Hello,

We sell educational toys online and want a programmable tracked toy rover with a speaker mast, for children from six up. The child keys in a route, checks it on a display and sends the rover off with a drink or a snack. It records and plays sounds, and has lights. The head should turn at least 60° each way, look 25° down and 35° up, and stay as set while the rover drives.

It must carry a full 355 ml can (66 mm across, 0.38 kg) at 0.07 m/s or more, turn on the spot on carpet with it, cross door strips 8 mm high, and end a programmed 1 m run within 50 mm. It is used indoors only. One set of ordinary cells, 4.5 V in all, should last five hours at about 3 W.

Children will push it along against its drive and pick it up by the head or the handle. The handle must take 40 N.

It ships fully built. Standing upright it must fit 270 mm long, 240 mm wide and 320 mm high, and weigh at most 1.1 kg with cells. Returns eat our margin, and most come from broken parts, cells put in backwards and lost screws. So a reversed cell must do no harm, the cells must be reachable only with a tool, and the cover's fasteners must stay with it. EN 71-1 and EN 62115 apply, drop tests included.

We plan 50,000 a year at 15 US dollars ex works. The maker is a toy moulding factory that assembles by hand. Its tools can have two side slides at most, and it has no ultrasonic welding.

Regards

---

**What the loads come to**

I aim at 0.89 kg for the rover with cells and allow 1.00 kg. With the can that is 1.38 kg, or 13.5 N.

Turning on the spot is the hardest drive case. The belts touch the floor over 166 mm and stand 160 mm apart. With a friction of 0.8 and the weight spread evenly along the belts, each track must pull 0.8 × 13.5 × 166 / (4 × 160) = 2.8 N. On a drive wheel of 13.8 mm pitch radius that is 0.039 N m, before the belt's own losses.

For drops I take 50 g. Three cells of 67 g then hit their door with 0.201 × 9.81 × 50 = 99 N. For lifting by the head I double the weight, to 27 N.

**Tracks with the drive on top**

Each belt runs round two low idlers and a high drive wheel. Driving the low rear wheel would save height, but its axis is 16 mm above the floor. Even turned upside down, the gearbox would reach 12.7 mm below its output, hang 3 mm off the floor and catch on the door strip. With the drive at 71 mm, the gear train stands upright under it, the motors lie low, and the tub clears the floor by 10 mm.

The belts are 44 mm wide, on fixed centres. A tensioner would add parts on both sides. Instead the belt is moulded 3 % short and stretched on last. Its 1.3 × 44 mm web then pulls with about 57 mm² × 0.03 × 7 MPa = 12 N. Lugs 8 mm wide run in a groove between two wheel halves, so they both guide and drive. Skids on the side plates carry the rover when a door strip lifts the floor run between the idlers.

**Torque, and a child who pushes**

A 130-size motor gives about 1 mN m at 5,900 rpm on 4.5 V. Four spur stages, 10:36, 12:36, 12:36 and 12:40, make 108:1. At 65 % efficiency the wheel gets 0.001 × 108 × 0.65 = 0.07 N m, nearly twice the need of evenly loaded belts. Without the last stage, the turn would ask 0.039 / (32.4 × 0.65) = 0.0019 N m of the motor, two thirds of its stall torque.

Such a train can hardly be driven backwards, so pushing the rover would load the teeth. The output gear therefore drives through six 45° cones, pressed into their seats by an 18 N spring. I estimate slip at 0.2 to 0.25 N m, just over the 0.19 N m of a stalled motor. That margin is a guess, so the spring must be matched to measured slip. Friction supplies about half of the slip torque; the cones alone give 18 N × 5.4 mm = 0.10 N m. At 0.25 N m the last mesh carries 25 N, and its teeth see 25 / (3.6 × 0.5 × 0.3) = 46 MPa, under acetal's yield of about 65 MPa. But each metre of pushing makes 6 / 0.087 = 69 slips on the same teeth, so their fatigue life has to be worked out.

The hexagonal 3 mm shaft carries the torque on its flats. The gearbox's bearings are greased plain bores. The output turns at 70 rpm but the first gear at 2,080, so their wear is to be tested. One gearbox serves both sides, because its four screw bosses are drilled at both ends.

**Measuring the metre**

Timing the run would be cheapest, but as the cells sag from 4.5 to 3 V the speed falls by about two fifths, and so would the distance. A six-slot disc on the shaft that turns ten times per wheel turn gives 60 pulses per 86.9 mm, or 1.4 mm each.

**Cells and can balance each other**

At 3 W the cells give 0.67 A. AA cells of about 2.5 Ah would last under four hours. Three D cells, about 34 mm across, need 102 mm side by side and weigh some 0.2 kg more, which breaks the mass limit. C cells of 7 Ah give ten hours on paper, which leaves room for what alkaline cells lose at this current.

The can sits behind the mast, its centre up to 13 mm behind the rear idlers when upright. It tips the rover with 3.7 N × 13 mm = 48 N mm. The cells lie forward and hold it down with 1.97 N × 101 mm = 199 N mm.

The bin is 71 mm long at its rim and 68 mm at the step on which the can stands. That gives the can 2 mm of play and leaves the walls their draft; at 66 mm it would jam or lean on the back wall. The can's centre lies behind the step's edge, so two ribs on the back wall carry the rear of its foot level with the step. They take some room from snacks.

Conical springs press each cell with 5 to 7 N. Shoulders stand 1 mm proud beside each plus contact, so only a cell's pip gets through. A MOSFET on the driver board also blocks reversed supply. The door hooks in with two tabs and closes with two M2.5 screws in brass inserts, each kept in the door by a washer.

**A head set by hand**

Motors for the head would mean up to three more gear trains, which the price does not allow. I use friction joints instead. The head tilts 35° up and 32° down and pans 75° each way. The mast also leans 30° back and 13° forward, which is for play; looking up can't rest on it. With 15° of tilt and the lean together, a head turned 60° aside would reach only about 28° up, and a can 122 mm high stops the mast at about 18° of lean, which would leave 33°.

So the neck's slot in the lower head runs far enough back for tilt alone. At 35° the neck needs 11.5 × tan 35° + 7.3 / cos 35° = 17.0 mm behind the pivot, and the slot ends at 17.2 mm. The cable needs no more slack for it: its boot then ends 95 mm from the hole in the console, against 141 mm at the deepest nod.

Each lean and tilt trunnion carries an O-ring of 1.5 mm cord in a 1.15 mm gap, a squeeze of 23 %. I estimate 0.18 N m of hold per joint. At full lean the head needs 0.063 kg × 9.81 × 0.132 m × sin 30° = 0.04 N m. A lug stops the pan before it winds up the cable.

**The handle**

Lifted by its tail, the rover hangs nose down, so the pull runs back and about 26° up from its own floor plane. Of the 40 N, 36 N lie in the plane of the 85 mm wide loop. Even if the legs gave no restraint in that plane, the crown of the 4.5 mm wire would see 18 N × 42.5 mm / 8.95 mm³ = 85 MPa. C45 wire yields above 350 MPa. Two screwed steel plates shut the wire's hooked ends into the shell.

A pull straight up from a rover held level sets both thicknesses. The wire's legs then see 20 N × 87 mm / 8.95 mm³ = 194 MPa, where a 3.5 mm wire would see 413 MPa. The hooks lie 21 mm ahead of where the legs bear on the shell, so each presses on its plate with 20 × 87 / 21 = 83 N, 8 mm from the nearer screw. Moulded plates would break under that. Steel 2 mm thick sees 83 N × 8 mm / 9.7 mm³ = 68 MPa, and DC01 yields above 140 MPa.

**How the pieces are made**

At 50,000 a year the housings are moulded in ABS, mostly with 1.8 mm walls and straight pulls. The tub, mast, neck, light ring, headlight bezel and cable boot use two slides each, the maker's limit. With no welding, tapping screws of two sizes close the rover.

- Gears, clutch plates, spring collars and drive wheels are acetal, which runs well against steel and ABS.
- The light ring is polycarbonate and the display window acrylic.
- Keys are silicone with carbon pills, over gold combs on the key board, so no separate switches are needed.
- Motors, speaker, display, cells, cell springs, gear pins and O-rings are bought.

**Leads and boards**

The driver board lies over the motors and carries both light forks. The logic board sits under the display. Each motor bridge has a resettable fuse that holds 0.5 A. A stall draws about 0.6 A and may not trip it, so the controller must stop a motor whose encoder stands still for 1 s.

The head's four-core cable hangs in an open loop behind the mast, with a tie behind each hole to take its pull. Inside, the leads have slack to lift the console 90 mm with all plugs in.

**Order of assembly and service**

1. Gearboxes are closed on the bench, dropped into the tub and screwed to its walls. The driver board and the bin follow.
2. The shell takes window, keypad, display, mast and handle. The closed head goes on the mast, held by one screw from inside it.
3. The leads are plugged in and six screws from below close the shell.
4. Frames, wheels and outer plates go on, and the belts last.

Cells need only the door. A repair inside follows the order in reverse.

**Check against the brief**

None of the changes that I call for below is in the model that follows. The new motors and the covers for the slots hold up the release, since without them the speed on nearly empty cells is missed and fingers can be pinched.

- Head angles: met as drawn, with 75° each way, 32° down and 35° up. Tilt alone gives the 35°, so they hold with the head turned aside and with a can aboard. The neck's slot leaves only 0.2 mm for moulding tolerances there and must run 0.5 mm further back. Holding while driving: to be tested.
- Can: met by calculation, with 68 mm at the step for its 66 mm; how it stands while the rover drives is to be tested.
- Speed: 69 rpm gives 0.10 m/s with 4.5 V at the motor. After losses in cells, fuses and bridge I expect 0.08 to 0.09 m/s on fresh cells; to be tested. On nearly empty cells, at 3 V, the motor, which runs free at 12,500 rpm on 6 V, loses 1.5 × 12,500 / 6 = 3,100 of its 7,500 rpm. That takes off 0.042 m/s and leaves between 0.038 and 0.048 m/s, which misses the target. The motors need a winding 1.5 times as fast, which does on 3 V what this one does on 4.5 V, and the controller must hold them to 3 V on fresh cells too, or a stalled motor would slip the clutch. Such a motor draws half as much current again, so the losses in cells, fuses and bridge weigh more. They, the fuses, the power switch and the running time then have to be worked out again, and the speed at 3 V tested.
- Turning with the can: met by calculation. With all weight on the idlers the need doubles to 0.077 N m, but the motors reach 0.19 before they stall, and 0.13 on 3 V. Belt losses and carpet are to be tested.
- 8 mm strip: the tub clears it by 2 mm and the power switch's knob by 1 mm; the climb is to be tested.
- 1 m within 50 mm: the pulses are fine enough; belt slip is to be tested.
- 4.5 V: met. 3 W and five hours: to be tested.
- Pushing by hand: to be tested, since the clutch depends on friction.
- Lifting by the head: the mast sees 27 N × 76 mm / 171 mm³ = 12 MPa at its step, where ABS yields at about 40. The single neck screw and the mast's pivot seats are to be tested.
- Handle, 40 N: wire and plates hold by calculation, both with the rover hanging from the handle and pulled straight up from a rover held level. The plates' screws and the wire's seats in the shell are to be tested at both pulls.
- Size: met, 240 long, 214 wide and at most about 282 mm high.
- Mass: 0.89 kg is the aim and about 1.00 kg expected; to be weighed.
- Reversed cell, tool-only access, captive screws: met.
- EN 71-1, EN 62115 and drops: to be tested. The neck's slot needs a close look there: at the deepest nod it opens 17.2 + 11.5 × tan 32° - 7.5 / cos 32° = 15.5 mm behind the neck, which lets in a child's finger, and tilting the head up can pinch it. The mast's slot in the shell opens 13 mm in the same way. Both hazards stay open until covers that move with neck and mast close the slots.
- Two slides, no welding, shipped built: met.
- Route keys, display, sound and lights: keys, display, speaker, microphone and headlights are in the model. The ring's LEDs and the boards' circuits are still to be drawn, and the controller's program is to be written and tested.
- 15 dollars: not costed; parts, tools and labour have to be priced before release. The hand-set head, the shared gearbox, the fixed wheel centres and the plain bearings serve it.

Some weak spots are still to be mended. Nothing takes up slack if the belts creep, so their pull after ageing must be measured and their moulded length set by it. The gears have no seals against fluff; the output shafts need felt rings. A 50 N knock on a front idler is estimated to bend the track unit 2.7 mm, so its frame needs deeper ribs there. The last gear mesh has little overlap left when all play adds up; its bores must fit closer.

design.py (build123d, millimetres) builds the pieces and their assembly, and ends with product, the parts list, where each made piece names the folder of its shop programs. Its other words: bodies: what moves as one, the first standing still; joins: how the copies of a body hold; joints: a tree, each at 0 in the pose drawn; holds_by: the pair that keeps a setting, or hand, or load; stops: copies that meet at the end of a range; couples: gears, screws, belts and cables; rolls: how it runs on the floor; cables: drawn only; order: each copy with the way it comes from, and how far; show: about six seconds of the product at work; along: threaded on before the wire is fixed; carries: the load of its use; yearly: how many are made in a year; spec: the ratings, loads, sizes and flows of such a product; drives: what moves each axis; tools: tool points with their payload. Part 1 of 3:

FILE: design.py
"""Programmable tracked rover: two geared track drives, keypad and display, cargo bin, and a speaker head on a hand-set mast."""
import functools
import math

from build123d import *


# Mouldings and screws
WALL = 1.8
DRAFT = 0.6
LEAN = math.tan(math.radians(DRAFT))
BIG, BIG_L, BIG_PILOT, BIG_CLEAR, BIG_BOSS = 2.6, 8, 2.05, 3.0, 5.5  # tapping screw for the housings
SMALL, SMALL_L, SMALL_PILOT, SMALL_CLEAR, SMALL_BOSS = 2.2, 6.5, 1.75, 2.6, 4.6  # tapping screw for boards and head
PCB = 1.6

# Tracks; wheel centres are (y, z)
TRACK_X, BELT_W = 80, 44
FRONT, TOP, REAR = (-116, 16), (2, 71), (50, 16)
WHEELS = (FRONT, TOP, REAR)
RIBS, SPROCKET_TEETH = 63, 12
SPANS = sum(math.dist(a, b) for a, b in zip(WHEELS, (TOP, REAR, FRONT)))
BELT_PITCH = SPANS / (RIBS - SPROCKET_TEETH)
PITCH_R = SPROCKET_TEETH * BELT_PITCH / (2 * math.pi)
WEB, BELT_R = 1.3, FRONT[1]
DRUM_R = PITCH_R - WEB / 2
BELT_STRETCH = 0.03  # moulded this much short, so that on the wheels it has the sprocket's pitch and 12 N of tension
GROOVE_TOP, GROOVE_FLOOR = 2.2, 1.3
LUG_W, LUG_H, LUG_ROOT, LUG_TIP = 8, 3, 4, 1.4  # guide and drive lugs inside the belt
TOOTH_GAP = [(LUG_H + 0.3, 1), (2, 1.8), (0, 2)]  # (depth, half width): it clears a lug as it swings in, and drives it at its root
FRAME_GAP, FRAME_WALL, FRAME_R = 22.5, 1.5, 11.7  # FRAME_GAP: from the track's middle to each plate
HUB_R, HUB_H, HUB_BACK, HUB_DISH = 10, 4.5, 9, 7
MID_BOSS, MID_BOSS_R = (-51, 15), 9
FRAME_POSTS = [(-94, 16), (-56, 42), (-13, 56), (26, 42), (-12, 12), (30, 12)]
FRAME_SCREWS = [(-95, 27), (-68, 26), (-20, 50), (34, 28)]  # frame to tub
FRAME_WINDOWS = [[(-58, 10), (-20, 10), (-20, 41), (-30, 46), (-50, 35)], [(-5, 10), (22, 10), (19, 40), (-5, 48)]]
RAIL_T, SKID_DEPTH, FLANGE_DEPTH, RAIL_BACK = 1.5, 12, 6, 9.5  # rails inside the belt; on a sill its floor run slides on the skids
FRAME_RIBS = [((-94, 5), (-94, 16)), ((-94, 16), (-83, 43.5)), ((-66, 5), (-53, 57.5)), ((-12, 5), (-13, 76)), ((31, 5), (24, 62.5))]  # from skid to flange
FRAME_RIB_T, FRAME_RIB_DEPTH = 1.35, 5.5
FRAME_X = TRACK_X - FRAME_GAP - FRAME_WALL
AXLE_D, AXLE_L, AXLE_BOSS, AXLE_SINK = 3, 50, 7, 2.9  # idler pins, knurled into a long boss of each plate
WHEEL_WALL, WHEEL_HUB, WHEEL_GROOVE, WHEEL_L = 1.2, 6, LUG_W / 2 + 0.4, FRAME_GAP - 0.3
WHEEL_RIM, IDLER_L = BELT_W / 2 - 0.3, WHEEL_L - AXLE_BOSS
RIM_R = DRUM_R + (WHEEL_RIM - WHEEL_GROOVE) * LEAN
GATE_AT, GATE_POCKET_D, GATE_POCKET_H = (5, 0), 2.6, 0.5  # the drive wheel's gate is sunk, so that its halves meet flat

# Tub
FLOOR_Z, TUB_HALF, TUB_NOSE, TUB_TAIL, TUB_CORNER = 10, 47.8, -104.7, 46.8, 4
CHIN = 12.5
BULKHEAD_Y, SHELF_Z, NOTCH_HALF = 19.4, 46, 39.4
SHOULDER = [(48, 52), (22.2, 77)]
EAR_X, EARS = 53, [(-86, 54), (-45, 80), (17, 96)]  # (y, top) of the lugs that take the shell's screws
LAMP_X, LAMP_Z, LAMP_D, LAMP_NECK, LAMP_Y = 40.6, 40.4, 9, 7, -110.5
MIC_AT, MIC_D, MIC_H, SLEEVE_D = (0, TUB_NOSE + CHIN / 2, FLOOR_Z + CHIN / 2), 6, 2.7, 8
CELL_D, CELL_L, CELL_PITCH = 26.2, 50, 26.8  # IEC LR14 (C) cell, the largest; the shortest is 48.6
CELL_FOOT, CELL_PIP = 0.3, 1.5
BAY_W, BAY_L, BAY_Y, BAY_TOP, BAY_WALL = 80.4, 56, -51, 38.8, 1.5  # battery bay
DOOR_T, DOOR_LAP, DOOR_RIB_T, DOOR_RIB_H, CRADLE_W, CRADLE_Y = 2, 2.2, 1.6, 8.5, 20, 14
DOOR_RIB_X = CELL_PITCH / 2  # each of the door's two ribs runs from a tab to a screw
DOOR_TAB_W, DOOR_TAB_T, DOOR_TAB_L, DOOR_SLOT_H = 16, 1.8, 4.7, 2.8
DOOR_SCREW, DOOR_SCREW_L, DOOR_SCREW_Y, DOOR_WELL, DOOR_LUG, DOOR_LUG_W = 2.5, 6, -16, 2.3, 3.9, 8  # sunk and captive
DOOR_SCREWS = [(s * DOOR_RIB_X, DOOR_SCREW_Y) for s in (-1, 1)]
KEEPER_T, INSERT_D, INSERT_L = 0.5, 3.5, 4
INSERT_Z = FLOOR_Z + DOOR_LUG + KEEPER_T
CELL_Z = FLOOR_Z + DOOR_T + 0.1 + CELL_D / 2
STRIP, CONTACT_Z, LEG_W, BAR_H, TAG_W, TAG_L, BARB = 0.4, 17, 12, 3, 3, 5.5, 0.3  # battery contacts
CONTACT_H = BAY_TOP - CONTACT_Z
CELL_SPRING_FOOT, CELL_SPRING_TIP, CELL_SPRING_WIRE, CELL_SPRING_FREE = 11, 6, 0.8, 10  # 7 N on the longest cell, 5 N on the shortest
CELL_SPRING_L = BAY_L - 2 * STRIP - CELL_L
GUARD_X, GUARD_PROUD = 7.2, 1  # shoulders at each plus contact, between which only a cell's pip passes
MARK_L, MARK_W, MARK_H, MARK_Y = 6, 1.2, 0.3, 19  # polarity marks in the bay's roof
RIBBON_W, RIBBON_T = 12, 0.2
SWITCH_AT, SWITCH_PITCH, SWITCH_TRAVEL = (32, -15.4, 18), 15, 3
BIN_SCREWS = [(-26, 37), (26, 37)]

# Cargo bin: z, half width, y of the back, bow of the back, corner radius
BIN_ROWS = [(13, 30, 67, 5, 11), (20, 33.6, 77.5, 6, 13), (29, 36, 86, 7, 13), (40, 37.3, 92.5, 8, 11), (52, 38, 96.8, 8.5, 9), (64, 38.5, 99, 9, 7), (77, 39, 100, 9, 6)]
BIN_FRONT, BIN_RIM, BIN_WALL, STEP_Y, STEP_Z = 20.2, 7, 1.4, 47.8, 53
BUMP, BUMP_HALF, BUMP_FOOT = 6, 22, 30
CAN_RIB_X, CAN_RIB_Y, CAN_RIB_T = 10, 78, 1  # two ribs on the back wall, from CAN_RIB_Y back, carry a can's foot level with the step

# Shell: y, z of the console's middle, z of the valley, x and z of the crease, x and z of the fender's edge
SHELL_ROWS = [
    (-124, 23, 22.3, 62, 23, 66, 21.5),
    (-110, 42, 41.2, 66.5, 41.8, 73, 40.2),
    (-99, 53.7, 52.3, 70, 53.3, 80, 50.5),
    (-82, 66.1, 64.7, 74.6, 68, 89.3, 64.4),
    (-64, 79.2, 77.2, 78.5, 81.7, 96, 76),
    (-54, 86, 83, 80, 88, 97.8, 80.7),
    (-38, 94, 90, 81.5, 96.5, 98.7, 87.5),
    (-23, 100, 95, 82, 102.7, 98, 92.7),
    (-11, 103.5, 98, 82, 106.5, 96.8, 96.5),
    (5, 107, 101, 81.3, 110.3, 94.3, 101.3),
    (25, 109.3, 103, 80.5, 113, 90, 106),
    (45, 109, 102.5, 79.7, 113.8, 86, 109),
    (74, 105, 99.5, 78.5, 112, 82.5, 109),
]
VALLEY_X, SHELL_NOSE, CONSOLE_TAIL = 47.5, -110, 22.2
FENDER_TIP, FENDER_HEEL = (79, 58.5), (49, 45)
SLOT_HALF, SLOT_FRONT, SLOT_BACK = 10.5, -11.5, 18.8
CABLE_D, CABLE_AT, CABLE_Z = 3.6, (-16, 19.5), 107.4
CABLE_SLIT = 3  # the plug goes down the mast's slot, and the cable is squeezed through this slit into its hole
CABLE_TIE_BUNDLE, CABLE_TIE_W, CABLE_TIE_T, CABLE_TIE_HEAD_L, CABLE_TIE_HEAD_W, CABLE_TIE_HEAD_H = CABLE_D, 2.5, 1, 5, 4.7, 3.6
CABLE_LOOP = (-44, 74, 170)  # the slack lets mast and head through all of their ranges
KEY_PLANE = Plane((0, -81.6, 66.4), x_dir=(1, 0, 0), z_dir=(0, -math.sin(math.radians(36)), math.cos(math.radians(36))))
LCD_PLANE = Plane((0, -38.4, 91.8), x_dir=(1, 0, 0), z_dir=(0, -math.sin(math.radians(22.6)), math.cos(math.radians(22.6))))
PAD_W, PAD_H, PAD_R, PAD_SINK, FILM, FILM_PLAY = 80, 42, 6, 0.7, 0.5, 0.35
KEY_X, KEY_PITCH, KEY_W, KEY_H, KEY_PROUD = 26.8, 12.7, 14.4, 9, 1.2
ARROW = [(0, 15.8), (-7.2, 7.8), (-2.5, 7.8), (-1.5, 3), (1.5, 3), (2.5, 7.8), (7.2, 7.8)]
DIAL_R, DIAL_PROUD, ARROW_R = 15.8, 0.2, 10.5  # ARROW_R: where an arrow key meets its contact
MAT_T, MAT_H, KEY_BOARD_N, KEY_RIB_V = 1.1, 41, -7.4, 19.7
KEY_STROKE, PILL_D, PILL_T, PILL_POST, PILL_PROUD = 1, 4, 0.5, 5.2, 0.15
KEY_WEB = [(1.3, MAT_T), (0, 2.9)]  # outside of a key's conical web, as (reach beyond the key, z); it snaps through at 3 N
KEY_POCKET = [(0.68, 0), (0.68, MAT_T), (-0.4, 2.6)]  # its inside, 0.5 away
VENT_W, VENT_H, PIVOT_PLAY = 1.2, 0.4, 0.4  # air grooves under the mats, and the gap under the arrow pad's pivot
COMMAND_PILLS = [(0, k * KEY_PITCH) for k in (-1, 0, 1)]
ARROW_PILLS = [(0, ARROW_R), (-ARROW_R, 0), (0, -ARROW_R), (ARROW_R, 0)]
KEY_FRAME_N, KEY_FRAME_HALF, BOARD_BOSS, KEY_PROP_X, KEY_PROP_Y = -3.2, 38.6, 5.1, 32, -74.5
TAB_X, TAB_W, TAB_T, KEY_TABS, LCD_TABS = 42.3, 7, 1.6, [(-87.5, 53.2), (-68, 67.4)], [(-35.2, 84.8)]  # (y, top) of the level tabs that screw both frames to the shell
KEY_BOARD, KEY_SCREWS = (74, 43), [(x, v) for x in (-13.4, 13.4) for v in (-16, 16)]
WINDOW_W, WINDOW_L, WINDOW_LAP = 71, 31.4, 1.8
LCD_W, LCD_H, LCD_T, LCD_N = 72, 35, 2.8, -4.2  # glass, and the depth of its face
LOGIC_BOARD, LOGIC_N, LOGIC_SCREWS = (89, 42), -9.2, [(x, v) for x in (-41.3, 41.3) for v in (-14, 14)]
LCD_PINS, LCD_PIN_V, LOGIC_NOTCH = 8, 18.2, (17, 9.6)
DRIVER_BOARD, DRIVER_AT, DRIVER_SCREWS = (50, 62), (0, -23, 56), [(x, y) for x in (-20.5, 20.5) for y in (-27, -5)]

# Handle
WIRE, HANDLE_HALF, HANDLE_BEND = 4.5, 42.5, 9
HANDLE_PATH = [(-2, 95), (25, 95), (58, 117), (63, 117)]  # (y, z) of hook, knee, shoulder and the loop's centre
HOOK_X, RETAINER_X, RETAINER_T, RETAINER_SCREWS = 28.5, 36, 2, (6, 14.5)

# Gearbox, about its output shaft: z runs outward from the motor's face; teeth, clutch and plain bores are greased
MODULE, SHIFT, MESH_PLAY, OUTPUT_PLAY, OUTPUT_TIP = 0.5, 0.3, 0.06, 0.02, 0.04  # the last stage is set closer, and its wheel's teeth are longer
MOTOR_TEETH, WHEEL_TEETH, PINION_TEETH, OUTPUT_TEETH = 10, 36, 12, 40
GEAR_SPAN = MODULE * (WHEEL_TEETH + PINION_TEETH) / 2 + MESH_PLAY
GEAR3_Y = -(MODULE * (OUTPUT_TEETH + PINION_TEETH) / 2 + OUTPUT_PLAY)
GEAR2_Y, GEAR1_Y = GEAR3_Y - GEAR_SPAN, GEAR3_Y - 2 * GEAR_SPAN
MOTOR_Y = GEAR1_Y - (MODULE * (WHEEL_TEETH + MOTOR_TEETH) / 2 + MESH_PLAY)
RATIO = (WHEEL_TEETH / MOTOR_TEETH) * (WHEEL_TEETH / PINION_TEETH) ** 2 * OUTPUT_TEETH / PINION_TEETH
GEAR_FACE, GEAR_L, PINION_L, GEAR_STEP, GEAR1_Z, END_PLAY = 1.8, 6.4, 3.4, 2.3, 2.3, 0.2
GEAR_SEATS = [(y, GEAR1_Z + k * GEAR_STEP) for k, y in enumerate((GEAR1_Y, GEAR2_Y, GEAR3_Y))]
OUTPUT_Z, OUTPUT_FACE, CLUTCH_SLEEVE_D, CLUTCH_SLEEVE_L = 9.5, 3.6, 5.3, 2.6
BOX_X, BOX_L, BOX_HALF, BOX_WALL, BOX_FOOT = 29.2, 16.6, 12.7, 1.5, MOTOR_Y - 9.2
BOX_PILOT_D, BOX_PILOT_L = 8.5, 2.6  # it rests in a slot of the tub's wall, in line with the drive wheel
BOX_LUGS = [(x, y) for x in (-13.6, 13.6) for y in (-7, -31)]
BOX_MOUNTS = [(TOP[0] + 13.6, TOP[1] - 31), (TOP[0] - 13.6, TOP[1] - 7)]
PIN_D, PIN_L, PIN_Z, SPINDLE_L, JOURNAL, BOX_JOURNAL, BOX_PLAY = 2, 16, -0.1, 24, 6, 6.3, 0.15
HEX, SHAFT_Z, SHAFT_L, SHAFT_CHAMFER, COLLAR_Z = 3, -2, 71, 0.5, 0
CLIP_D, CLIP_BORE, CLIP_T, CLIP_GROOVE = 6, 2.3, 0.6, 0.65  # E-clip DIN 6799 2.3
SHAFT_GROOVES = (COLLAR_Z - CLIP_T - SHAFT_Z, BOX_L + CLIP_T - CLIP_GROOVE - SHAFT_Z)
DETENTS, DETENT_R, DETENT_H, DETENT_ANGLE = 6, 5.4, 0.5, 45
SPRING_D, SPRING_WIRE, SPRING_COILS, SPRING_Z, SPRING_FREE = 5.8, 0.8, 3.5, 3.2, 8.2
DISC_R, DISC_Z, DISC_SLOTS, DISC_T, DISC_HUB = 8, -8.7, 6, 1, 4.5
SPINDLE_Z = DISC_Z - DISC_T / 2
SHROUD_GAP, SHROUD_T, SHROUD_L, SHROUD_ANGLE = 0.8, 1.3, 12, 270  # round the encoder disc and open toward its fork, it keeps the leads out of the slots
MOTOR_D, MOTOR_FLATS, MOTOR_L, MOTOR_BOSS, SLEEVE_L = 20.1, 15.1, 25, 6.1, 11  # FA-130 can
MOTOR_NOSE, MOTOR_TAIL, MOTOR_SHAFT_L, MOTOR_SHAFT_OUT = 1.7, 2.3, 38, 9.4  # FA-130 bearing bosses and shaft
PINION_BORE = PIN_D - 0.05  # pressed on the motor's shaft
MOTOR_RIB_Y = 5.5  # two ribs of the tub stand between the motors' end caps, clear of their bosses

# Mast, about its pivot
PIVOT_Z, MAST_FOOT_D, MAST_D, MAST_STEP, MAST_TOP, MAST_WALL = 94, 18.3, 12.9, 43.5, 110, 2.2
TRUNNION, SEAT_D, SEAT_W, RING_BORE, RING_CORD = 9.1, 9.3, 3.8, 7, 1.5  # friction pivots: each pair of rings, squeezed 23 %, holds about 0.18 N m
CAP_SCREW_Y = 9.6
NECK_D, NECK_DROP, TILT_Z, PAN_HALF = 15.2, 17.5, 119, 75
PAN_RING, PAN_GAP, PAN_WASHER, SPIGOT_D = 8, 1.2, 0.5, 4.6  # the pan's ring is squeezed 20 % between the mast's top and the neck
STOP_LUG, STOP_R, STOP_H = 60, 3.9, 5  # the pan's stop: degrees, outer radius, depth
MAST_LID = MAST_TOP - STOP_H - WALL

# Head, about the barrel's axis over the tilt pivot
PAN, TILT = 11, 10
HEAD_R, HEAD_UP, HEAD_BACK, HEAD_BAND, HEAD_FACE = 24.5, 13, 25, -27, -41
HEAD_SCREWS = [(x, y) for x in (-15.5, 15.5) for y in (-23.5, 16)]
HEAD_NOD, HEAD_RAISE, HEAD_SLOT = 32, 35, (-16.1, 17.2)
RING_R, RING_IN, RING_T, RING_NECK = 21.5, 15, 3, 16.8
RING_KEY_W, RING_KEY_H = 3, 1.6  # in a notch of the lower head, it keeps the ring from turning and winding up its leads
DOME_R, DOME_H = 13.8, 4
DOME_FEET, DOME_FOOT_ANGLE = 4, 16  # they stand on the light board, over the speaker's rim, and take a push on the dome
LIGHT_Y, LIGHT_R, LIGHT_IN, LIGHT_T = -34.8, 20, 11.5, 1.0  # light board
SPEAKER_Y, SPEAKER_D, SPEAKER_H = LIGHT_Y + LIGHT_T, 28, 5  # its rim is glued to the light board, which is its baffle
BOOT_R, BOOT_NECK, BOOT_L = 17.5, 14, 19
ANTENNA_AT, ANTENNA_D, ANTENNA_TOP = (-17.5, -11), 10.6, 54
VISOR_W, VISOR_L, VISOR_Y, VISOR_APEX, VISOR_BEND, VISOR_T = 82, 86, -3, (-8, 38), 78, 1.6
VISOR_CURVE = [(0, 0), (25, 7.6), (42, 21), (50, 30)]  # x, and drop under the apex
VISOR_POSTS, SADDLE_W = [(0, -9), (0, 11)], 22

BASE = (Align.CENTER, Align.CENTER, Align.MIN)


def along(rows, at):
    """A row of a table between the given ones, on a smooth curve through them."""
    k = max(i for i in range(len(rows) - 1) if rows[i][0] <= max(at, rows[0][0]))

    def slope(i, c):
        a, b = rows[max(i - 1, 0)], rows[min(i + 1, len(rows) - 1)]
        return (b[c] - a[c]) / (b[0] - a[0])

    h = rows[k + 1][0] - rows[k][0]
    t = (at - rows[k][0]) / h
    return [(1 + 2 * t) * (1 - t) ** 2 * rows[k][c] + t * (1 - t) ** 2 * h * slope(k, c) + t * t * (3 - 2 * t) * rows[k + 1][c] + t * t * (t - 1) * h * slope(k + 1, c) for c in range(1, len(rows[0]))]


def post(at, d, start, end, plane=Plane.XY, draft=DRAFT):
    """A round boss, or the pin that forms a hole: d across at start, and narrowing by its draft toward end."""
    length = abs(end - start)
    foot = Plane(plane.from_local_coords((*at, start)), x_dir=plane.x_dir, z_dir=plane.z_dir * (1 if end > start else -1))
    if not draft:
        return Solid.make_cylinder(d / 2, length, foot)
    return Solid.make_cone(d / 2, d / 2 - length * math.tan(math.radians(draft)), length, foot)


def boss(at, d, tip, root, plane=Plane.XY):
    """A boss that is d across at its tip and widens toward its root."""
    return post(at, d, tip, root, plane, -DRAFT)


def pilot(at, d, mouth, floor, plane=Plane.XY):
    """A drafted hole for a tapping screw, with its lead-in; it is d across in the middle of the thread's grip."""
    return post(at, d + 6 * LEAN, mouth, floor, plane) + lead_in(at, d + 6 * LEAN, mouth, floor, plane)


def lead_in(at, d, mouth, floor, plane=Plane.XY):
    return post(at, d + 0.6, mouth, mouth + math.copysign(0.4, floor - mouth), plane, 40)


def seat(at, d, mouth, floor):
    """A parallel hole for a pin or a journal, with its lead-in; a deep one is drafted down to its last 3 mm."""
    ahead = abs(floor - mouth) - 3 if abs(floor - mouth) > 6 else 0
    wide = d + 2 * ahead * math.tan(math.radians(1))
    hole = post(at, d, mouth, floor, draft=0) + lead_in(at, wide, mouth, floor)
    return hole + post(at, wide, mouth, mouth + math.copysign(ahead, floor - mouth), draft=1) if ahead else hole


def block(at, size, start, end, plane=Plane.XY, radius=0, draft=DRAFT):
    """A rib or pocket of that size at start, narrowing by its draft toward end."""
    less = 2 * abs(end - start) * math.tan(math.radians(draft))
    with BuildPart() as part:
        for level, off in ((start, 0), (end, less)):
            with BuildSketch(plane.offset(level)), Locations(at):
                if radius:
                    RectangleRounded(size[0] - off, size[1] - off, max(radius - off / 2, 0.2))
                else:
                    Rectangle(size[0] - off, size[1] - off)
        loft(ruled=True)
    return part.part


def rib(a, b, thick, start, end, draft=DRAFT):
    """A rib or slit from a to b, that thick at start and narrowing by its draft toward end."""
    turn = math.degrees(math.atan2(b[1] - a[1], b[0] - a[0]))
    middle = Plane((Vector(a) + Vector(b)) / 2).rotated((0, 0, turn))
    return block((0, 0), (math.dist(a, b), thick), start, end, middle, draft=draft)


def across(points, half):
    """An outline of (y, z) points, drawn out to both sides along x."""
    with BuildPart() as part:
        with BuildSketch(Plane.YZ):
            with BuildLine():
                Polyline(*points, close=True)
            make_face()
        extrude(amount=half, both=True)
    return part.part


def turned(points, plane=Plane.XZ, axis=Axis.Z):
    """A solid of revolution from the corners of its section."""
    with BuildPart() as part:
        with BuildSketch(plane):
            with BuildLine():
                Polyline(*points, close=True)
            make_face()
        revolve(axis=axis)
    return part.part


def u_slot(width, depth, plane, start, end):
    """A round-bottomed slot about the plane's normal that opens toward its +y, with draft."""
    with BuildPart() as part:
        with BuildSketch(plane.offset(start)):
            with BuildLine():
                ThreePointArc((-width / 2, 0), (0, -width / 2), (width / 2, 0))
                Polyline((width / 2, 0), (width / 2 + 2 * LEAN * depth, depth), (-width / 2 - 2 * LEAN * depth, depth), (-width / 2, 0))
            make_face()
        extrude(amount=end - start, dir=plane.z_dir)
    return part.part


# ---------------------------------------------------------------- shell and console

def skin_row(y, depth):
    """Console middle, valley, crease and edge at y, each lowered so that it lies depth under the skin."""
    mid, valley, crease_x, crease, edge_x, edge = along(SHELL_ROWS, y)
    ahead, behind = along(SHELL_ROWS, y + 1), along(SHELL_ROWS, y - 1)
    drop = lambda c, side: depth * math.sqrt(1 + ((ahead[c] - behind[c]) / 2) ** 2 + side ** 2)
    return mid - drop(0, 0), valley - drop(1, 0.3), crease_x, crease - drop(3, 0.35), edge_x, edge - drop(3, 0.75)


def skin_section(y, depth):
    mid, valley, crease_x, crease, edge_x, edge = skin_row(y, depth)
    top, low, *_ = along(SHELL_ROWS, y)
    shoulder = min(1.5 / (top - low), 1)
    console = [Vector(VALLEY_X * u, y, mid - (mid - valley) * ((1 - shoulder) * u ** 2 + shoulder * u ** 10)) for u in (-1, -0.92, -0.82, -0.68, -0.5, -0.25, 0, 0.25, 0.5, 0.68, 0.82, 0.92, 1)]
    swell = min(0.9 + 0.26 * (crease - valley), 2.9)
    run, fall = edge_x - crease_x, crease - edge
    past = 1 + 3 / run
    bow = lambda t: crease - fall * (0.8 * t + 0.2 * t * t)
    edges = [Edge.make_spline(console, parameters=[p.X for p in console])]
    for s in (1, -1):
        at = lambda x, z: Vector(s * x, y, z)
        edges += [
            Edge.make_spline([at(VALLEY_X, valley), at((VALLEY_X + crease_x) / 2, (valley + crease) / 2 + swell), at(crease_x, crease)], parameters=[0, 1, 2]),
            Edge.make_spline([at(crease_x + run * t, bow(t)) for t in (0, past / 2, past)], parameters=[0, 1, 2]),
            Edge.make_line(at(edge_x + 3, bow(past)), at(125, bow(past))),
            Edge.make_line(at(125, bow(past)), at(125, 0)),
        ]
    return Wire([*edges, Edge.make_line((125, y, 0), (-125, y, 0))])


@functools.cache
def skin(depth):
    """All that lies more than depth under the shell's outer face, run on past its edges."""
    first, last = SHELL_ROWS[0][0], SHELL_ROWS[-1][0]
    return Solid.make_loft([skin_section(first + (last - first) * k / 18, depth) for k in range(19)])


@functools.cache
def shell_plan():
    """The shell's outline seen from above, as an upright prism."""
    edge = [(along(SHELL_ROWS, y)[4], y) for y in (-105, -95, -80, -62, -40, -15, 10, 35, 54)]
    with BuildPart() as plan:
        with BuildSketch(Plane.XY.offset(10)) as outline:
            with BuildLine():
                nose = Line((0, SHELL_NOSE), (67.5, SHELL_NOSE))
                side = Spline(*edge)
                Spline(nose @ 1, side @ 0, tangents=(nose % 1, side % 0))
                Polyline(edge[-1], (FENDER_TIP[0] + 2, FENDER_TIP[1]), (FENDER_TIP[0] - 1, FENDER_TIP[1]), FENDER_HEEL, (FENDER_HEEL[0] - 0.6, CONSOLE_TAIL),
                         (BUMP_FOOT, CONSOLE_TAIL), (BUMP_HALF, CONSOLE_TAIL + BUMP), (0, CONSOLE_TAIL + BUMP), (0, SHELL_NOSE))
            make_face()
            mirror(about=Plane.YZ)
        extrude(amount=120)
    return plan.part


def command_keys(grow):
    """A column of three keys as seen square to the keypad, grown all round."""
    with BuildSketch() as keys:
        with GridLocations(0, KEY_PITCH, 1, 3):
            RectangleRounded(KEY_W + 2 * grow, KEY_H + 2 * grow, 3 + grow)
    return keys.sketch


def key_holes(grow):
    with BuildSketch() as holes:
        Circle(DIAL_R + grow)
        with Locations((-KEY_X, 0), (KEY_X, 0)):
            add(command_keys(grow))
    return holes.sketch


def seat_x(half):
    """The middle of a friction pivot's seat, beside a hub of that half width."""
    return half + SEAT_W / 2


@functools.cache
def make_shell():
    with BuildPart() as under:  # all that hangs under the skin
        for s in (-1, 1):
            for y, top in EARS:
                add(boss((s * EAR_X, y), BIG_BOSS, top, top + 16))
            add(block((s * seat_x(SLOT_HALF + 0.2), 0), (SEAT_W - 0.3, 2 * CAP_SCREW_Y), PIVOT_Z, 112, draft=-DRAFT))
            for y in (-CAP_SCREW_Y, CAP_SCREW_Y):
                add(boss((s * (SLOT_HALF + 3.3), y), BIG_BOSS, PIVOT_Z, 112))
            for y in RETAINER_SCREWS:
                add(boss((s * RETAINER_X, y), BIG_BOSS, HANDLE_PATH[0][1] - WIRE / 2, 110))
            add(block((s * 41.7, RETAINER_SCREWS[1]), (8.6, 1.2), HANDLE_PATH[0][1] - WIRE / 2, 110, draft=-DRAFT))
            add(block((s * HANDLE_HALF, RETAINER_SCREWS[1] - 1), (1.3, 10.5), HANDLE_PATH[0][1] + WIRE / 2, 110, draft=-DRAFT))
            add(block((s * 32, HANDLE_PATH[0][0] + 0.75), (1.2, 8.5), HANDLE_PATH[0][1] - WIRE / 2, 110, draft=-DRAFT))
            for y, top in KEY_TABS + LCD_TABS:
                add(boss((s * TAB_X, y), SMALL_BOSS, top, top + 14))
    with BuildPart() as shell:
        add(skin(0) & shell_plan())
        add(skin(WALL).cut(*under.solids()), mode=Mode.SUBTRACT)
        # keypad recess, key holes, window, mast slot and the way in for the head's cable
        add(block((0, 0), (PAD_W + 0.3, PAD_H + 0.3), -PAD_SINK, 1.5, KEY_PLANE, PAD_R + 0.15, -38), mode=Mode.SUBTRACT)
        with BuildSketch(Plane.XY.offset(50)), Locations((0, KEY_PLANE.from_local_coords((0, 0, -1.3)).Y)):
            Ellipse(DIAL_R + 0.8, (DIAL_R + 1.4) * KEY_PLANE.z_dir.Z)
            with Locations((-KEY_X, 0), (KEY_X, 0)):
                RectangleRounded(KEY_W + 1.6, (2 * KEY_PITCH + KEY_H + 2.4) * KEY_PLANE.z_dir.Z, 2.5)
        extrude(amount=35, mode=Mode.SUBTRACT)
        add(block((0, LCD_PLANE.origin.Y), (WINDOW_W + 0.2, WINDOW_L + 0.2), 80, 105, radius=1.6, draft=0), mode=Mode.SUBTRACT)
        add(block((0, (SLOT_FRONT + SLOT_BACK) / 2), (2 * SLOT_HALF, SLOT_BACK - SLOT_FRONT), 96, 115, radius=2, draft=0), mode=Mode.SUBTRACT)
        r = CABLE_D / 2 + 0.2  # flared both ways, so that no edge cuts the jacket
        add(turned([(0, -2), (r + 1.3, -2), (r, -0.4), (r, 0.4), (r + 1.3, 2), (0, 2)]).moved(Pos(*CABLE_AT, CABLE_Z)), mode=Mode.SUBTRACT)
        add(rib(CABLE_AT, (2 - SLOT_HALF, SLOT_BACK - 3), CABLE_SLIT, CABLE_Z - 4, CABLE_Z + 4, 0), mode=Mode.SUBTRACT)
        add(post((0, PIVOT_Z), SEAT_D, -16, 16, Plane.YZ, 0), mode=Mode.SUBTRACT)
        for s in (-1, 1):
            add(u_slot(LAMP_D + 0.3, 6, Plane((s * LAMP_X, 0, LAMP_Z), x_dir=(1, 0, 0), z_dir=(0, 1, 0)), SHELL_NOSE - 2, TUB_NOSE + 1), mode=Mode.SUBTRACT)
            add(u_slot(WIRE, 3, Plane((s * HANDLE_HALF, RETAINER_SCREWS[1], HANDLE_PATH[0][1]), x_dir=(1, 0, 0), z_dir=(0, 1, 0)), -1, 1), mode=Mode.SUBTRACT)
            add(u_slot(WIRE, 3, Plane((s * 32, *HANDLE_PATH[0]), x_dir=(0, -1, 0), z_dir=(1, 0, 0)), -1, 1), mode=Mode.SUBTRACT)
        holes = [((s * EAR_X, y), top) for s in (-1, 1) for y, top in EARS]
        holes += [((s * (SLOT_HALF + 3.3), y), PIVOT_Z) for s in (-1, 1) for y in (-CAP_SCREW_Y, CAP_SCREW_Y)]
        holes += [((s * RETAINER_X, y), HANDLE_PATH[0][1] - WIRE / 2) for s in (-1, 1) for y in RETAINER_SCREWS]
        add([pilot(at, BIG_PILOT, z, z + 14) & skin(WALL - 0.2) for at, z in holes], mode=Mode.SUBTRACT)
        add([pilot((s * TAB_X, y), SMALL_PILOT, top, top + 10) & skin(WALL - 0.2) for s in (-1, 1) for y, top in KEY_TABS + LCD_TABS], mode=Mode.SUBTRACT)
    return shell.part


def make_window():
    at = (0, LCD_PLANE.origin.Y)
    with BuildPart() as window:
        add(skin(0) & block(at, (WINDOW_W, WINDOW_L), 70, 110, radius=1.5, draft=0))
        add(skin(WALL + 0.03) & block(at, (WINDOW_W + 2 * WINDOW_LAP, WINDOW_L + 2 * WINDOW_LAP), 72, 110, radius=2, draft=0))  # flange, bonded under the shell
        add(skin(WALL + 1.1), mode=Mode.SUBTRACT)
    return window.part


def make_keypad_film():
    with BuildPart() as film:
        with BuildSketch():
            RectangleRounded(PAD_W, PAD_H, PAD_R)
            add(key_holes(FILM_PLAY), mode=Mode.SUBTRACT)
        extrude(amount=FILM)
    return film.part


def make_command_keys():
    """Rubber keys on conical webs; a carbon pill, moulded in under each, closes its comb on the key board."""
    def tapered(levels):
        with BuildPart() as body:
            for grow, z in levels:
                with BuildSketch(Plane.XY.offset(z)):
                    RectangleRounded(KEY_W + 2 * grow, KEY_H + 2 * grow, 3 + grow)
            loft(ruled=True)
        return body.part

    web, pocket = tapered(KEY_WEB), tapered(KEY_POCKET)
    with BuildPart() as mat:
        add(block((0, 0), (KEY_W + 3.6, MAT_H), 0, MAT_T, radius=2, draft=0))
        extrude(command_keys(0), KEY_PROUD - KEY_BOARD_N, dir=(0, 0, 1))
        fillet(mat.edges().group_by(Axis.Z)[-1], 0.9)
        with Locations(*COMMAND_PILLS):
            add(web)
            add(pocket, mode=Mode.SUBTRACT)
        add(block((0, 0), (VENT_W, MAT_H + 2), 0, VENT_H, draft=0), mode=Mode.SUBTRACT)
        with Locations(*COMMAND_PILLS):
            add(pill_post(KEY_POCKET[-1][1]))
    return mat.part


def make_arrow_keys():
    """A round rubber pad on a conical web, which rocks one of its four carbon pills onto the key board."""
    top = DIAL_PROUD - KEY_BOARD_N
    roof, rim = top - 2.5, KEY_POCKET[-1][1]
    with BuildPart() as mat:
        add(block((0, 0), (2 * KEY_X - KEY_W - 3.9, MAT_H), 0, MAT_T, radius=2, draft=0))
        add([post(at, SMALL_BOSS + 0.3, 0, MAT_T, draft=0) for at in KEY_SCREWS], mode=Mode.SUBTRACT)
        add(turned([(0, MAT_T), *[(DIAL_R + grow, z) for grow, z in KEY_WEB], (DIAL_R, top), (0, top)]))
        with BuildSketch(mode=Mode.PRIVATE) as arrow:
            Polygon(*ARROW, align=None)
            fillet(arrow.vertices(), 1)
        with BuildSketch(Plane.XY.offset(top)), PolarLocations(0, 4):
            add(arrow.sketch)
        extrude(amount=KEY_PROUD)
        add(turned([(0, 0), *[(DIAL_R + grow, z) for grow, z in KEY_POCKET], (DIAL_R - 1.7, rim), (DIAL_R - 1.8, roof), (0, roof)]), mode=Mode.SUBTRACT)
        add(block((0, 0), (VENT_W, MAT_H + 2), 0, VENT_H, draft=0), mode=Mode.SUBTRACT)
        with Locations(*ARROW_PILLS):
            add(pill_post(roof))
        add(boss((0, 0), 3, PIVOT_PLAY, roof + 0.5))  # the pad rocks on this pivot
    return mat.part


def pill_post(root):
    """The post under a key, with the room that its pill takes."""
    return boss((0, 0), PILL_POST, KEY_STROKE + PILL_PROUD, root + 0.5) - post((0, 0), PILL_D, KEY_STROKE, KEY_STROKE + PILL_T, draft=0)


def make_contact_pill():
    with BuildPart() as pill:
        Cylinder(PILL_D / 2, PILL_T, align=BASE)
    return pill.part


def tab_plane(slope, y, top):
    """The level top of a frame's tab, in the coordinates of the console's slope."""
    return Plane(slope.to_local_coords(Vector(0, y, top)), x_dir=(1, 0, 0), z_dir=(0, slope.y_dir.Z, slope.z_dir.Z))


def level_tabs(slope, places, root):
    """Tabs on both sides of a sloping frame; their slots are formed along the frame's own pull."""
    tabs = []
    for s in (-1, 1):
        for y, top in places:
            level = tab_plane(slope, y, top)
            middle = level.from_local_coords((0, 0, -TAB_T / 2))
            slot = block((s * TAB_X, middle.Y), (2.5, 2.5 * slope.z_dir.Z + TAB_T * slope.y_dir.Z), middle.Z - 4, middle.Z + 4, radius=1.1, draft=0)
            outline = block((s * (root + TAB_X + 3) / 2, middle.Y), (TAB_X + 3 - root, TAB_W * slope.z_dir.Z), middle.Z - 6, middle.Z + 6, draft=0)
            tabs.append((block((0, 0), (120, 20), 0, -TAB_T, level, draft=0) & outline) - slot)
    return tabs


def make_key_frame():
    """Guides the keys and clamps their mats on the key board; z is square to the keypad."""
    under = KEY_FRAME_N - 1.2
    with BuildPart() as frame:
        add(block((0, 0), (2 * KEY_FRAME_HALF, MAT_H + 1), KEY_FRAME_N, under, radius=1, draft=0))
        for s in (-1, 1):
            add(block((s * (KEY_FRAME_HALF - 0.7), 0), (1.4, MAT_H - 2), under, -10.6))
            add(block((0, s * KEY_RIB_V), (2 * KEY_FRAME_HALF - 5, 1), under, KEY_BOARD_N + MAT_T))
        add([boss(at, SMALL_BOSS, KEY_BOARD_N, under) for at in KEY_SCREWS])
        add([post(at, SMALL_BOSS, KEY_FRAME_N, KEY_BOARD_N + BOARD_BOSS) for at in KEY_SCREWS])
        add(level_tabs(KEY_PLANE, KEY_TABS, KEY_FRAME_HALF - 0.7))
        extrude(Plane.XY.offset(under) * key_holes(0.3), 2, dir=(0, 0, 1), mode=Mode.SUBTRACT)
        add([pilot(at, SMALL_PILOT, KEY_BOARD_N, 0) for at in KEY_SCREWS], mode=Mode.SUBTRACT)
    return frame.part


def make_display_frame():
    """Seats the display and carries the logic board; z is square to the window."""
    bed = LCD_N - LCD_T
    with BuildPart() as frame:
        add(block((0, 0), (LCD_W + 2.8, LCD_H + 2.8), LOGIC_N, bed + 1.5, radius=1.3, draft=0))
        for x, v in LOGIC_SCREWS:
            add(block((x - math.copysign(1.2, x), v), (8.4, 6), LOGIC_N, bed, radius=1, draft=0))
            add(boss((x, v), SMALL_BOSS, LOGIC_N + BOARD_BOSS, LOGIC_N))
            add(pilot((x, v), SMALL_PILOT, LOGIC_N, 0), mode=Mode.SUBTRACT)
        add(level_tabs(LCD_PLANE, LCD_TABS, LCD_W / 2 + 1.4))
        add(block((0, 0), (LCD_W + 0.3, LCD_H + 0.3), bed, bed + 2, draft=-DRAFT), mode=Mode.SUBTRACT)
        add(block((0, 0), (LCD_W - 8, LCD_H - 7), LOGIC_N, bed, radius=3, draft=0), mode=Mode.SUBTRACT)
        add(block((0, LCD_PIN_V), (LCD_PINS * 2 + 2, 3), LOGIC_N, bed + 2, draft=0), mode=Mode.SUBTRACT)
    return frame.part


def make_display():
    with BuildPart() as glass:
        Box(LCD_W, LCD_H, LCD_T, align=BASE)
        with Locations((0, LCD_H / 2 + 0.2, 0.4)), GridLocations(2, 0, LCD_PINS, 1):
            Box(0.5, 1.3, 0.8)
        with Locations((0, LCD_PIN_V, 0.4)), GridLocations(2, 0, LCD_PINS, 1):
            Box(0.5, 0.3, 5, align=(Align.CENTER, Align.CENTER, Align.MAX))
    return glass.part


def board(size, holes, small=(), notch=None):
    with BuildPart() as pcb:
        with BuildSketch():
            RectangleRounded(*size, 2)
            with Locations(*holes):
                Circle(2.7 / 2, mode=Mode.SUBTRACT)
            for at, d in small:
                with Locations(at):
                    Circle(d / 2, mode=Mode.SUBTRACT)
            if notch:
                with Locations((-size[0] / 2, 0), (size[0] / 2, 0)):
                    RectangleRounded(*notch, 1, mode=Mode.SUBTRACT)
        extrude(amount=PCB)
    return pcb.part


def make_key_board():
    return board(KEY_BOARD, KEY_SCREWS)


def make_logic_board():
    """Its parts side is +z; it is fitted face down, with the display on its back."""
    pins = [((2 * k - LCD_PINS + 1, LCD_PIN_V), 0.8) for k in range(LCD_PINS)]
    return board(LOGIC_BOARD, LOGIC_SCREWS, pins, LOGIC_NOTCH)


def make_driver_board():
    return board(DRIVER_BOARD, DRIVER_SCREWS)


def make_handle():
    (hook, low), knee, shoulder, (centre, high) = HANDLE_PATH
    with BuildPart() as handle:
        with BuildLine() as path:
            for s in (1, -1):
                FilletPolyline((s * HOOK_X, hook, low), *[(s * HANDLE_HALF, y, z) for y, z in HANDLE_PATH], radius=HANDLE_BEND)
            ThreePointArc((HANDLE_HALF, centre, high), (0, centre + HANDLE_HALF, high), (-HANDLE_HALF, centre, high))
        with BuildSketch(Plane((HOOK_X, hook, low), z_dir=(1, 0, 0))):
            Circle(WIRE / 2)
        sweep(path=path.wire())
    return handle.part


def make_handle_retainer():
    first, second = RETAINER_SCREWS
    with BuildPart() as plate:
        add(block((0, 7.5), (17.6, 22.6), 0, -RETAINER_T, radius=2, draft=0))
        add([post((0, y), BIG_CLEAR, 0, -RETAINER_T, draft=0) for y in (first, second)], mode=Mode.SUBTRACT)
    return plate.part


# ---------------------------------------------------------------- tub and bin

def tub_side(z):
    """x of the tub's outer side at that height."""
    return TUB_HALF + (z - FLOOR_Z) * LEAN


def tub_edge():
    """The top of the tub's walls, just under the shell's valley, as (y, z)."""
    return [(y, skin_row(y, WALL + 0.45)[1]) for y in (-107, -103, -99, -91, -82, -73, -64, -54, -46, -38, -30, -23, -11, -3, 5, 14, 21.8)]


def tub_hull(inset, tail):
    """The tub's drafted body with its chin, that far inside the outer faces and back to tail."""
    nose, floor, chin = TUB_NOSE + inset, FLOOR_Z + inset, CHIN - inset * 0.586
    with BuildPart() as hull:
        add(block((0, (nose + tail) / 2), (2 * (TUB_HALF - inset), tail - nose), FLOOR_Z, 115, radius=TUB_CORNER - inset, draft=-DRAFT))
        add(across([(nose - 3, floor + chin + 3), (nose + chin, floor + 0.01), (60, floor + 0.01), (60, 120), (nose - 3, 120)], 60), mode=Mode.INTERSECT)
    return hull.part


def contact_places():
    """Middle x, end of the bay (-1 front, 1 back) and number of cells of each battery contact."""
    return [(-CELL_PITCH, 1, 1), (-CELL_PITCH / 2, -1, 2), (CELL_PITCH / 2, 1, 2), (CELL_PITCH, -1, 1)]


def contact_legs(cells):
    return [(k - (cells - 1) / 2) * CELL_PITCH for k in range(cells)]


def plus_end(k):
    """The end of the bay that the plus of cell k looks to: the middle cell's back, the others' forward."""
    return 1 if k == 0 else -1


def bay_pocket(grow):
    """The battery bay's room, grown all round."""
    return block((0, BAY_Y), (BAY_W + 0.6 + 2 * grow, BAY_L + 0.6 + 2 * grow), FLOOR_Z + grow / 2, BAY_TOP + grow, radius=1.5 + grow)


def cell_guards(k):
    """Two shoulders beside the plus contact of cell k, which keep a reversed cell off it, and its polarity marks."""
    x, end = k * CELL_PITCH, plus_end(k)
    wall, reach, low = BAY_Y + end * BAY_L / 2, STRIP + GUARD_PROUD, CONTACT_Z + BAR_H + 0.3
    side = across([(wall - end * out, z) for out, z in ((-1, BAY_TOP + 1), (reach + 0.15, BAY_TOP + 1), (reach, low + 1.5), (reach - 0.8, low), (-1, low))], BAY_W)
    shoulders = [side & block((x + s * GUARD_X, wall), (1.5, 12), BAY_TOP + 1, low) for s in (-1, 1)]
    strokes = [(end, (MARK_L, MARK_W)), (end, (MARK_W, MARK_L)), (-end, (MARK_L, MARK_W))]
    return shoulders + [block((x, BAY_Y + at * MARK_Y), size, BAY_TOP + 0.1, BAY_TOP - MARK_H, draft=0) for at, size in strokes]


def door_lugs(grow):
    with BuildSketch() as lugs, Locations(*[(x, y - DOOR_LUG_W / 2) for x, y in DOOR_SCREWS]):
        SlotOverall(2 * (DOOR_LUG_W + grow), DOOR_LUG_W + 2 * grow, rotation=90)
    return lugs.sketch


def door_outline(grow):
    with BuildSketch() as outline:
        with Locations((0, BAY_Y)):
            RectangleRounded(BAY_W + 2 * (DOOR_LAP + grow), BAY_L + 2 * (DOOR_LAP + grow), 2 + grow)
        add(door_lugs(grow))
    return outline.sketch


def lamp_slot(s):
    return u_slot(LAMP_NECK + 0.15, 10, Plane((s * LAMP_X, 0, LAMP_Z), x_dir=(1, 0, 0), z_dir=(0, -1, 0)), -TUB_NOSE - 2.2, -TUB_NOSE + 2)

@functools.cache
def make_tub():
    inside = FLOOR_Z + WALL
    bay_front = BAY_Y - BAY_L / 2
    with BuildPart() as tub:
        add(tub_hull(0, TUB_TAIL))
        add(across([(-110, 0), (-110, 38), *tub_edge(), *SHOULDER[::-1], (SHOULDER[0][0], 0)], 60), mode=Mode.INTERSECT)
        add(tub_hull(WALL, BULKHEAD_Y), mode=Mode.SUBTRACT)
        # tail: a shelf for the bin between two shoulders, hollow from below
        add(block((0, 40), (2 * NOTCH_HALF, 50), SHELF_Z, 115, draft=-DRAFT), mode=Mode.SUBTRACT)
        hollow = block((0, (BULKHEAD_Y + TUB_TAIL) / 2 + 0.2), (2 * (TUB_HALF - WALL + 0.4), TUB_TAIL - BULKHEAD_Y - 2 * WALL + 0.4), FLOOR_Z, 80, radius=1.5)
        hollow &= across([(10, 0), (10, 86.3), (50, 47.5), (50, 0)], 60)
        add(hollow - block((0, 35), (2 * (NOTCH_HALF + WALL - 0.2), 50), SHELF_Z - WALL, 115, draft=-DRAFT), mode=Mode.SUBTRACT)
        add([post(at, BIG_CLEAR, SHELF_Z - 3, SHELF_Z + 1, draft=0) for at in BIN_SCREWS], mode=Mode.SUBTRACT)
        add(block((0, TUB_TAIL), (6, 0.9), SHELF_Z, SHELF_Z - 2.5))  # gate pad
        # battery bay
        add(bay_pocket(BAY_WALL))
        extrude(Plane.XY.offset(inside) * door_outline(1.6), DOOR_T - 0.2, dir=(0, 0, 1))
        extrude(Plane.XY.offset(inside) * door_lugs(1.6), INSERT_Z + BAY_WALL - inside, dir=(0, 0, 1), taper=DRAFT)
        add([boss(at, 2 * INSERT_D, INSERT_Z + INSERT_L + 2.8, inside) for at in DOOR_SCREWS])
        add([boss((DRIVER_AT[0] + x, DRIVER_AT[1] + y), SMALL_BOSS, DRIVER_AT[2], BAY_TOP + 1) for x, y in DRIVER_SCREWS])
        add(bay_pocket(0), mode=Mode.SUBTRACT)
        extrude(Plane.XY.offset(FLOOR_Z) * door_outline(0.2), DOOR_T, dir=(0, 0, 1), mode=Mode.SUBTRACT)
        extrude(Plane.XY.offset(FLOOR_Z) * door_lugs(0.25), INSERT_Z - FLOOR_Z, dir=(0, 0, 1), taper=DRAFT, mode=Mode.SUBTRACT)
        for s in (-1, 1):
            add([block((s * CELL_PITCH / 2, BAY_Y + end * (RIBBON_W + 2)), (1.4, RIBBON_W + 2), BAY_TOP + 1, BAY_TOP - 8) for end in (-1, 1)])
            add(block((s * DOOR_RIB_X, bay_front - 1.5), (DOOR_TAB_W + 1, 2.8), FLOOR_Z - 1, inside + DOOR_SLOT_H, draft=0), mode=Mode.SUBTRACT)
            add(block((s * DOOR_RIB_X, bay_front - 5.5), (DOOR_TAB_W + 1, 6), inside + 0.01, inside + DOOR_SLOT_H, draft=0), mode=Mode.SUBTRACT)
        add([guard for k in (-1, 0, 1) for guard in cell_guards(k)])
        for x, end, cells in contact_places():
            for leg in contact_legs(cells):
                add(block((x + leg, BAY_Y + end * (BAY_L - STRIP) / 2), (TAG_W + 0.1, STRIP + 0.1), BAY_TOP - 0.2, BAY_TOP + 3, draft=0), mode=Mode.SUBTRACT)
        add([post(at, INSERT_D, INSERT_Z, INSERT_Z + INSERT_L + 1.3, draft=0) for at in DOOR_SCREWS], mode=Mode.SUBTRACT)
        add([pilot((DRIVER_AT[0] + x, DRIVER_AT[1] + y), SMALL_PILOT, DRIVER_AT[2], DRIVER_AT[2] - 9) for x, y in DRIVER_SCREWS], mode=Mode.SUBTRACT)
        add([post((DRIVER_AT[0] + x, DRIVER_AT[1] + y), 2.4, BAY_TOP - 1, DRIVER_AT[2] - 10) for x, y in DRIVER_SCREWS], mode=Mode.SUBTRACT)
        # power switch, and two ribs that keep both motors in their sleeves
        x, y, z = SWITCH_AT
        for s in (-1, 1):
            add(boss((x + s * SWITCH_PITCH / 2, y), SMALL_BOSS, z, inside - 0.5))
            add(pilot((x + s * SWITCH_PITCH / 2, y), SMALL_PILOT, z, z - 6.7), mode=Mode.SUBTRACT)
        add(block((x, y), (3 + SWITCH_TRAVEL + 1, 4), FLOOR_Z - 1, inside + 1, radius=0.6, draft=0), mode=Mode.SUBTRACT)
        add([block((0, TOP[0] + s * MOTOR_RIB_Y), (2 * (BOX_X - MOTOR_L - 0.2), 1.3), inside - 0.5, TOP[1] + MOTOR_Y + 2.5) for s in (-1, 1)])
        # props that catch the key board under a hard push
        under_keys = block((0, 0), (120, 60), KEY_BOARD_N - PCB - 0.5, -60, KEY_PLANE, draft=0)
        add([block((s * KEY_PROP_X, KEY_PROP_Y), (1.7, 10), BAY_TOP + 1, 70) & under_keys for s in (-1, 1)])
        # microphone port in the chin
        chin = Plane(MIC_AT, x_dir=(1, 0, 0), z_dir=(0, 1, 1))
        add(post((0, 0), 6, -0.2, 0.4, chin, 52), mode=Mode.SUBTRACT)
        add(post((0, MIC_AT[1] + 0.9), 1.6, FLOOR_Z, FLOOR_Z + CHIN, draft=0), mode=Mode.SUBTRACT)
        for s in (-1, 1):
            side = Plane((0, 0, 0), x_dir=(0, s, 0), z_dir=(s, 0, 0))
            for y, top in EARS:
                add(block((s * (EAR_X - 1.3), y), (8.6, 7), top, top - WALL, radius=0.8))
                add(post((s * EAR_X, y), BIG_CLEAR, top + 1, top - 3, draft=0), mode=Mode.SUBTRACT)
            for y, z in FRAME_SCREWS:
                add(boss((s * y, z), 6, FRAME_X, tub_side(z) - 0.5, side))
                add(pilot((s * y, z), BIG_PILOT, FRAME_X, FRAME_X - 7.2, side), mode=Mode.SUBTRACT)
            add([post((s * y, z), BIG_CLEAR, 45, 50, side, 0) for y, z in BOX_MOUNTS], mode=Mode.SUBTRACT)
            add(u_slot(BOX_PILOT_D + 0.1, 35, Plane((0, *TOP), x_dir=(0, s, 0), z_dir=(s, 0, 0)), 45, 50), mode=Mode.SUBTRACT)
            add(lamp_slot(s), mode=Mode.SUBTRACT)
            add(block((s * (HANDLE_HALF - 2), 21.5), (4, 6), HANDLE_PATH[0][1] - 1.5, 110, draft=0), mode=Mode.SUBTRACT)  # no thin lip beside the wire's slot
            add(u_slot(WIRE + 0.3, 10, Plane((s * HANDLE_HALF, 0, HANDLE_PATH[0][1]), x_dir=(-1, 0, 0), z_dir=(0, 1, 0)), BULKHEAD_Y - 1, 24), mode=Mode.SUBTRACT)
    return tub.part


def make_battery_door():
    """Two ribs between the cells take their weight to the tabs in front and the screws behind."""
    edge, tab = BAY_Y - BAY_L / 2 - DOOR_LAP, WALL + 0.1
    with BuildPart() as cradles:
        add([block((s * DOOR_RIB_X, BAY_Y + end * CRADLE_Y), (CRADLE_W, 1.2), DOOR_T - 0.2, DOOR_T + DOOR_RIB_H - 2) for s in (-1, 1) for end in (-1, 1)])
        add([post((k * CELL_PITCH, CELL_Z - FLOOR_Z), CELL_D + 0.3, 0, 100, Plane.XZ, 0) for k in (-1, 0, 1)], mode=Mode.SUBTRACT)
    with BuildPart() as door:
        extrude(door_outline(0), DOOR_T, dir=(0, 0, 1))
        extrude(Plane.XY.offset(DOOR_T) * door_lugs(0), DOOR_LUG - DOOR_T, dir=(0, 0, 1), taper=DRAFT)
        add(cradles.part)
        for s in (-1, 1):
            add(block((s * DOOR_RIB_X, edge), (DOOR_TAB_W, 2 * DOOR_TAB_L), tab, tab + DOOR_TAB_T, radius=1, draft=0))
            add(block((s * DOOR_RIB_X, BAY_Y), (DOOR_RIB_T, BAY_L - 2.4), DOOR_T - 0.2, DOOR_T + DOOR_RIB_H))
        add([post((k * CELL_PITCH, CELL_Z - FLOOR_Z), CELL_D + 0.1, -BAY_Y - BAY_L / 2, -BAY_Y + BAY_L / 2, Plane.XZ, 0) for k in (-1, 0, 1)], mode=Mode.SUBTRACT)
        for at in DOOR_SCREWS:
            add([post(at, 2 * DOOR_SCREW + 0.4, 0, DOOR_WELL), post(at, BIG_CLEAR, 0, DOOR_LUG, draft=0)], mode=Mode.SUBTRACT)
    return door.part


def leg_edge():
    """One edge of a contact's leg from its foot up, as (half width, y): a shoulder under the bay's roof, a barb that bites into it, and the tag."""
    tag = TAG_W / 2
    return [(LEG_W / 2, 0), (LEG_W / 2, CONTACT_H), (tag, CONTACT_H), (tag, CONTACT_H + 0.7), (tag + BARB, CONTACT_H + 0.7), (tag, CONTACT_H + BAY_WALL + 0.3), (tag, CONTACT_H + TAG_L)]


def battery_contact(cells):
    """A flat plate in x and y that lies on the bay's end wall, with a leg for each cell, which sticks in the roof."""
    legs = contact_legs(cells)
    with BuildPart() as contact:
        with BuildSketch():
            with Locations(*[(x, 0) for x in legs]):
                Polygon(*leg_edge(), *[(-x, y) for x, y in reversed(leg_edge())], align=None)
            Rectangle(legs[-1] - legs[0] + LEG_W, BAR_H, align=(Align.CENTER, Align.MIN))
        extrude(amount=STRIP)
    return contact.part


def make_end_contact():
    return battery_contact(1)


def make_bridge_contact():
    return battery_contact(2)


def make_cell_spring():
    """A conical coil as a cell squeezes it, along z from its contact."""
    foot, tip = CELL_SPRING_FOOT / 2, CELL_SPRING_TIP / 2
    return turned([(foot - CELL_SPRING_WIRE, 0), (foot, 0), (tip, CELL_SPRING_L), (tip - CELL_SPRING_WIRE, CELL_SPRING_L)])


def make_pull_ribbon():
    """Glued to the bay's roof, it runs behind the cells and round the last; in x and y as it lies in x and z."""
    roof, r = BAY_TOP - RIBBON_T / 2, CELL_D / 2 + RIBBON_T / 2 + 0.02
    with BuildPart() as ribbon:
        with BuildSketch():
            with BuildLine():
                glued = Line((-CELL_PITCH - 10, roof), (0, roof))
                free = Spline(glued @ 1, (CELL_PITCH, CELL_Z + r), tangents=((1, 0), (1, 0)))
                JernArc(free @ 1, (1, 0), r, -165)
            trace(line_width=RIBBON_T)
        extrude(amount=RIBBON_W / 2, both=True)
    return ribbon.part


def make_lamp_bezel():
    """Along z from its back; its neck drops into a slot in the tub's nose."""
    length, r = TUB_NOSE + 3.1 - LAMP_Y, LAMP_D / 2
    return turned([(2.8, 0), (r - 0.4, 0), (r - 0.4, 1.2), (LAMP_NECK / 2, 1.2), (LAMP_NECK / 2, 3.6), (r, 3.6), (r - 0.08, length - 0.5), (r - 0.55, length), (3.2, length), (2.55, 3), (2.55, 0.3)])


def make_microphone_sleeve():
    return turned([(1.8, 0), (SLEEVE_D / 2, 0), (SLEEVE_D / 2, MIC_H + 0.9), (MIC_D / 2 - 0.1, MIC_H + 0.9), (MIC_D / 2 - 0.1, 0.9), (1.8, 0.9)])


def bin_section(z, inset, spread=0):
    half, back, bow, corner = along(BIN_ROWS, z)
    up, down = along(BIN_ROWS, z + 1), along(BIN_ROWS, z - 1)
    half += spread - inset * math.hypot(1, (up[0] - down[0]) / 2)
    back += spread - inset * math.hypot(1, (up[1] - down[1]) / 2)
    front = BIN_FRONT + inset + (BIN_ROWS[-1][0] - z) * LEAN
    with BuildSketch(Plane.XY.offset(z)) as section:
        with BuildLine():
            Polyline((-half, back - bow), (-half, front), (half, front), (half, back - bow))
            ThreePointArc((half, back - bow), (0, back), (-half, back - bow))
        make_face()
        fillet(section.vertices().group_by(Axis.Y)[-1], corner - inset)
    return section.sketch.face()
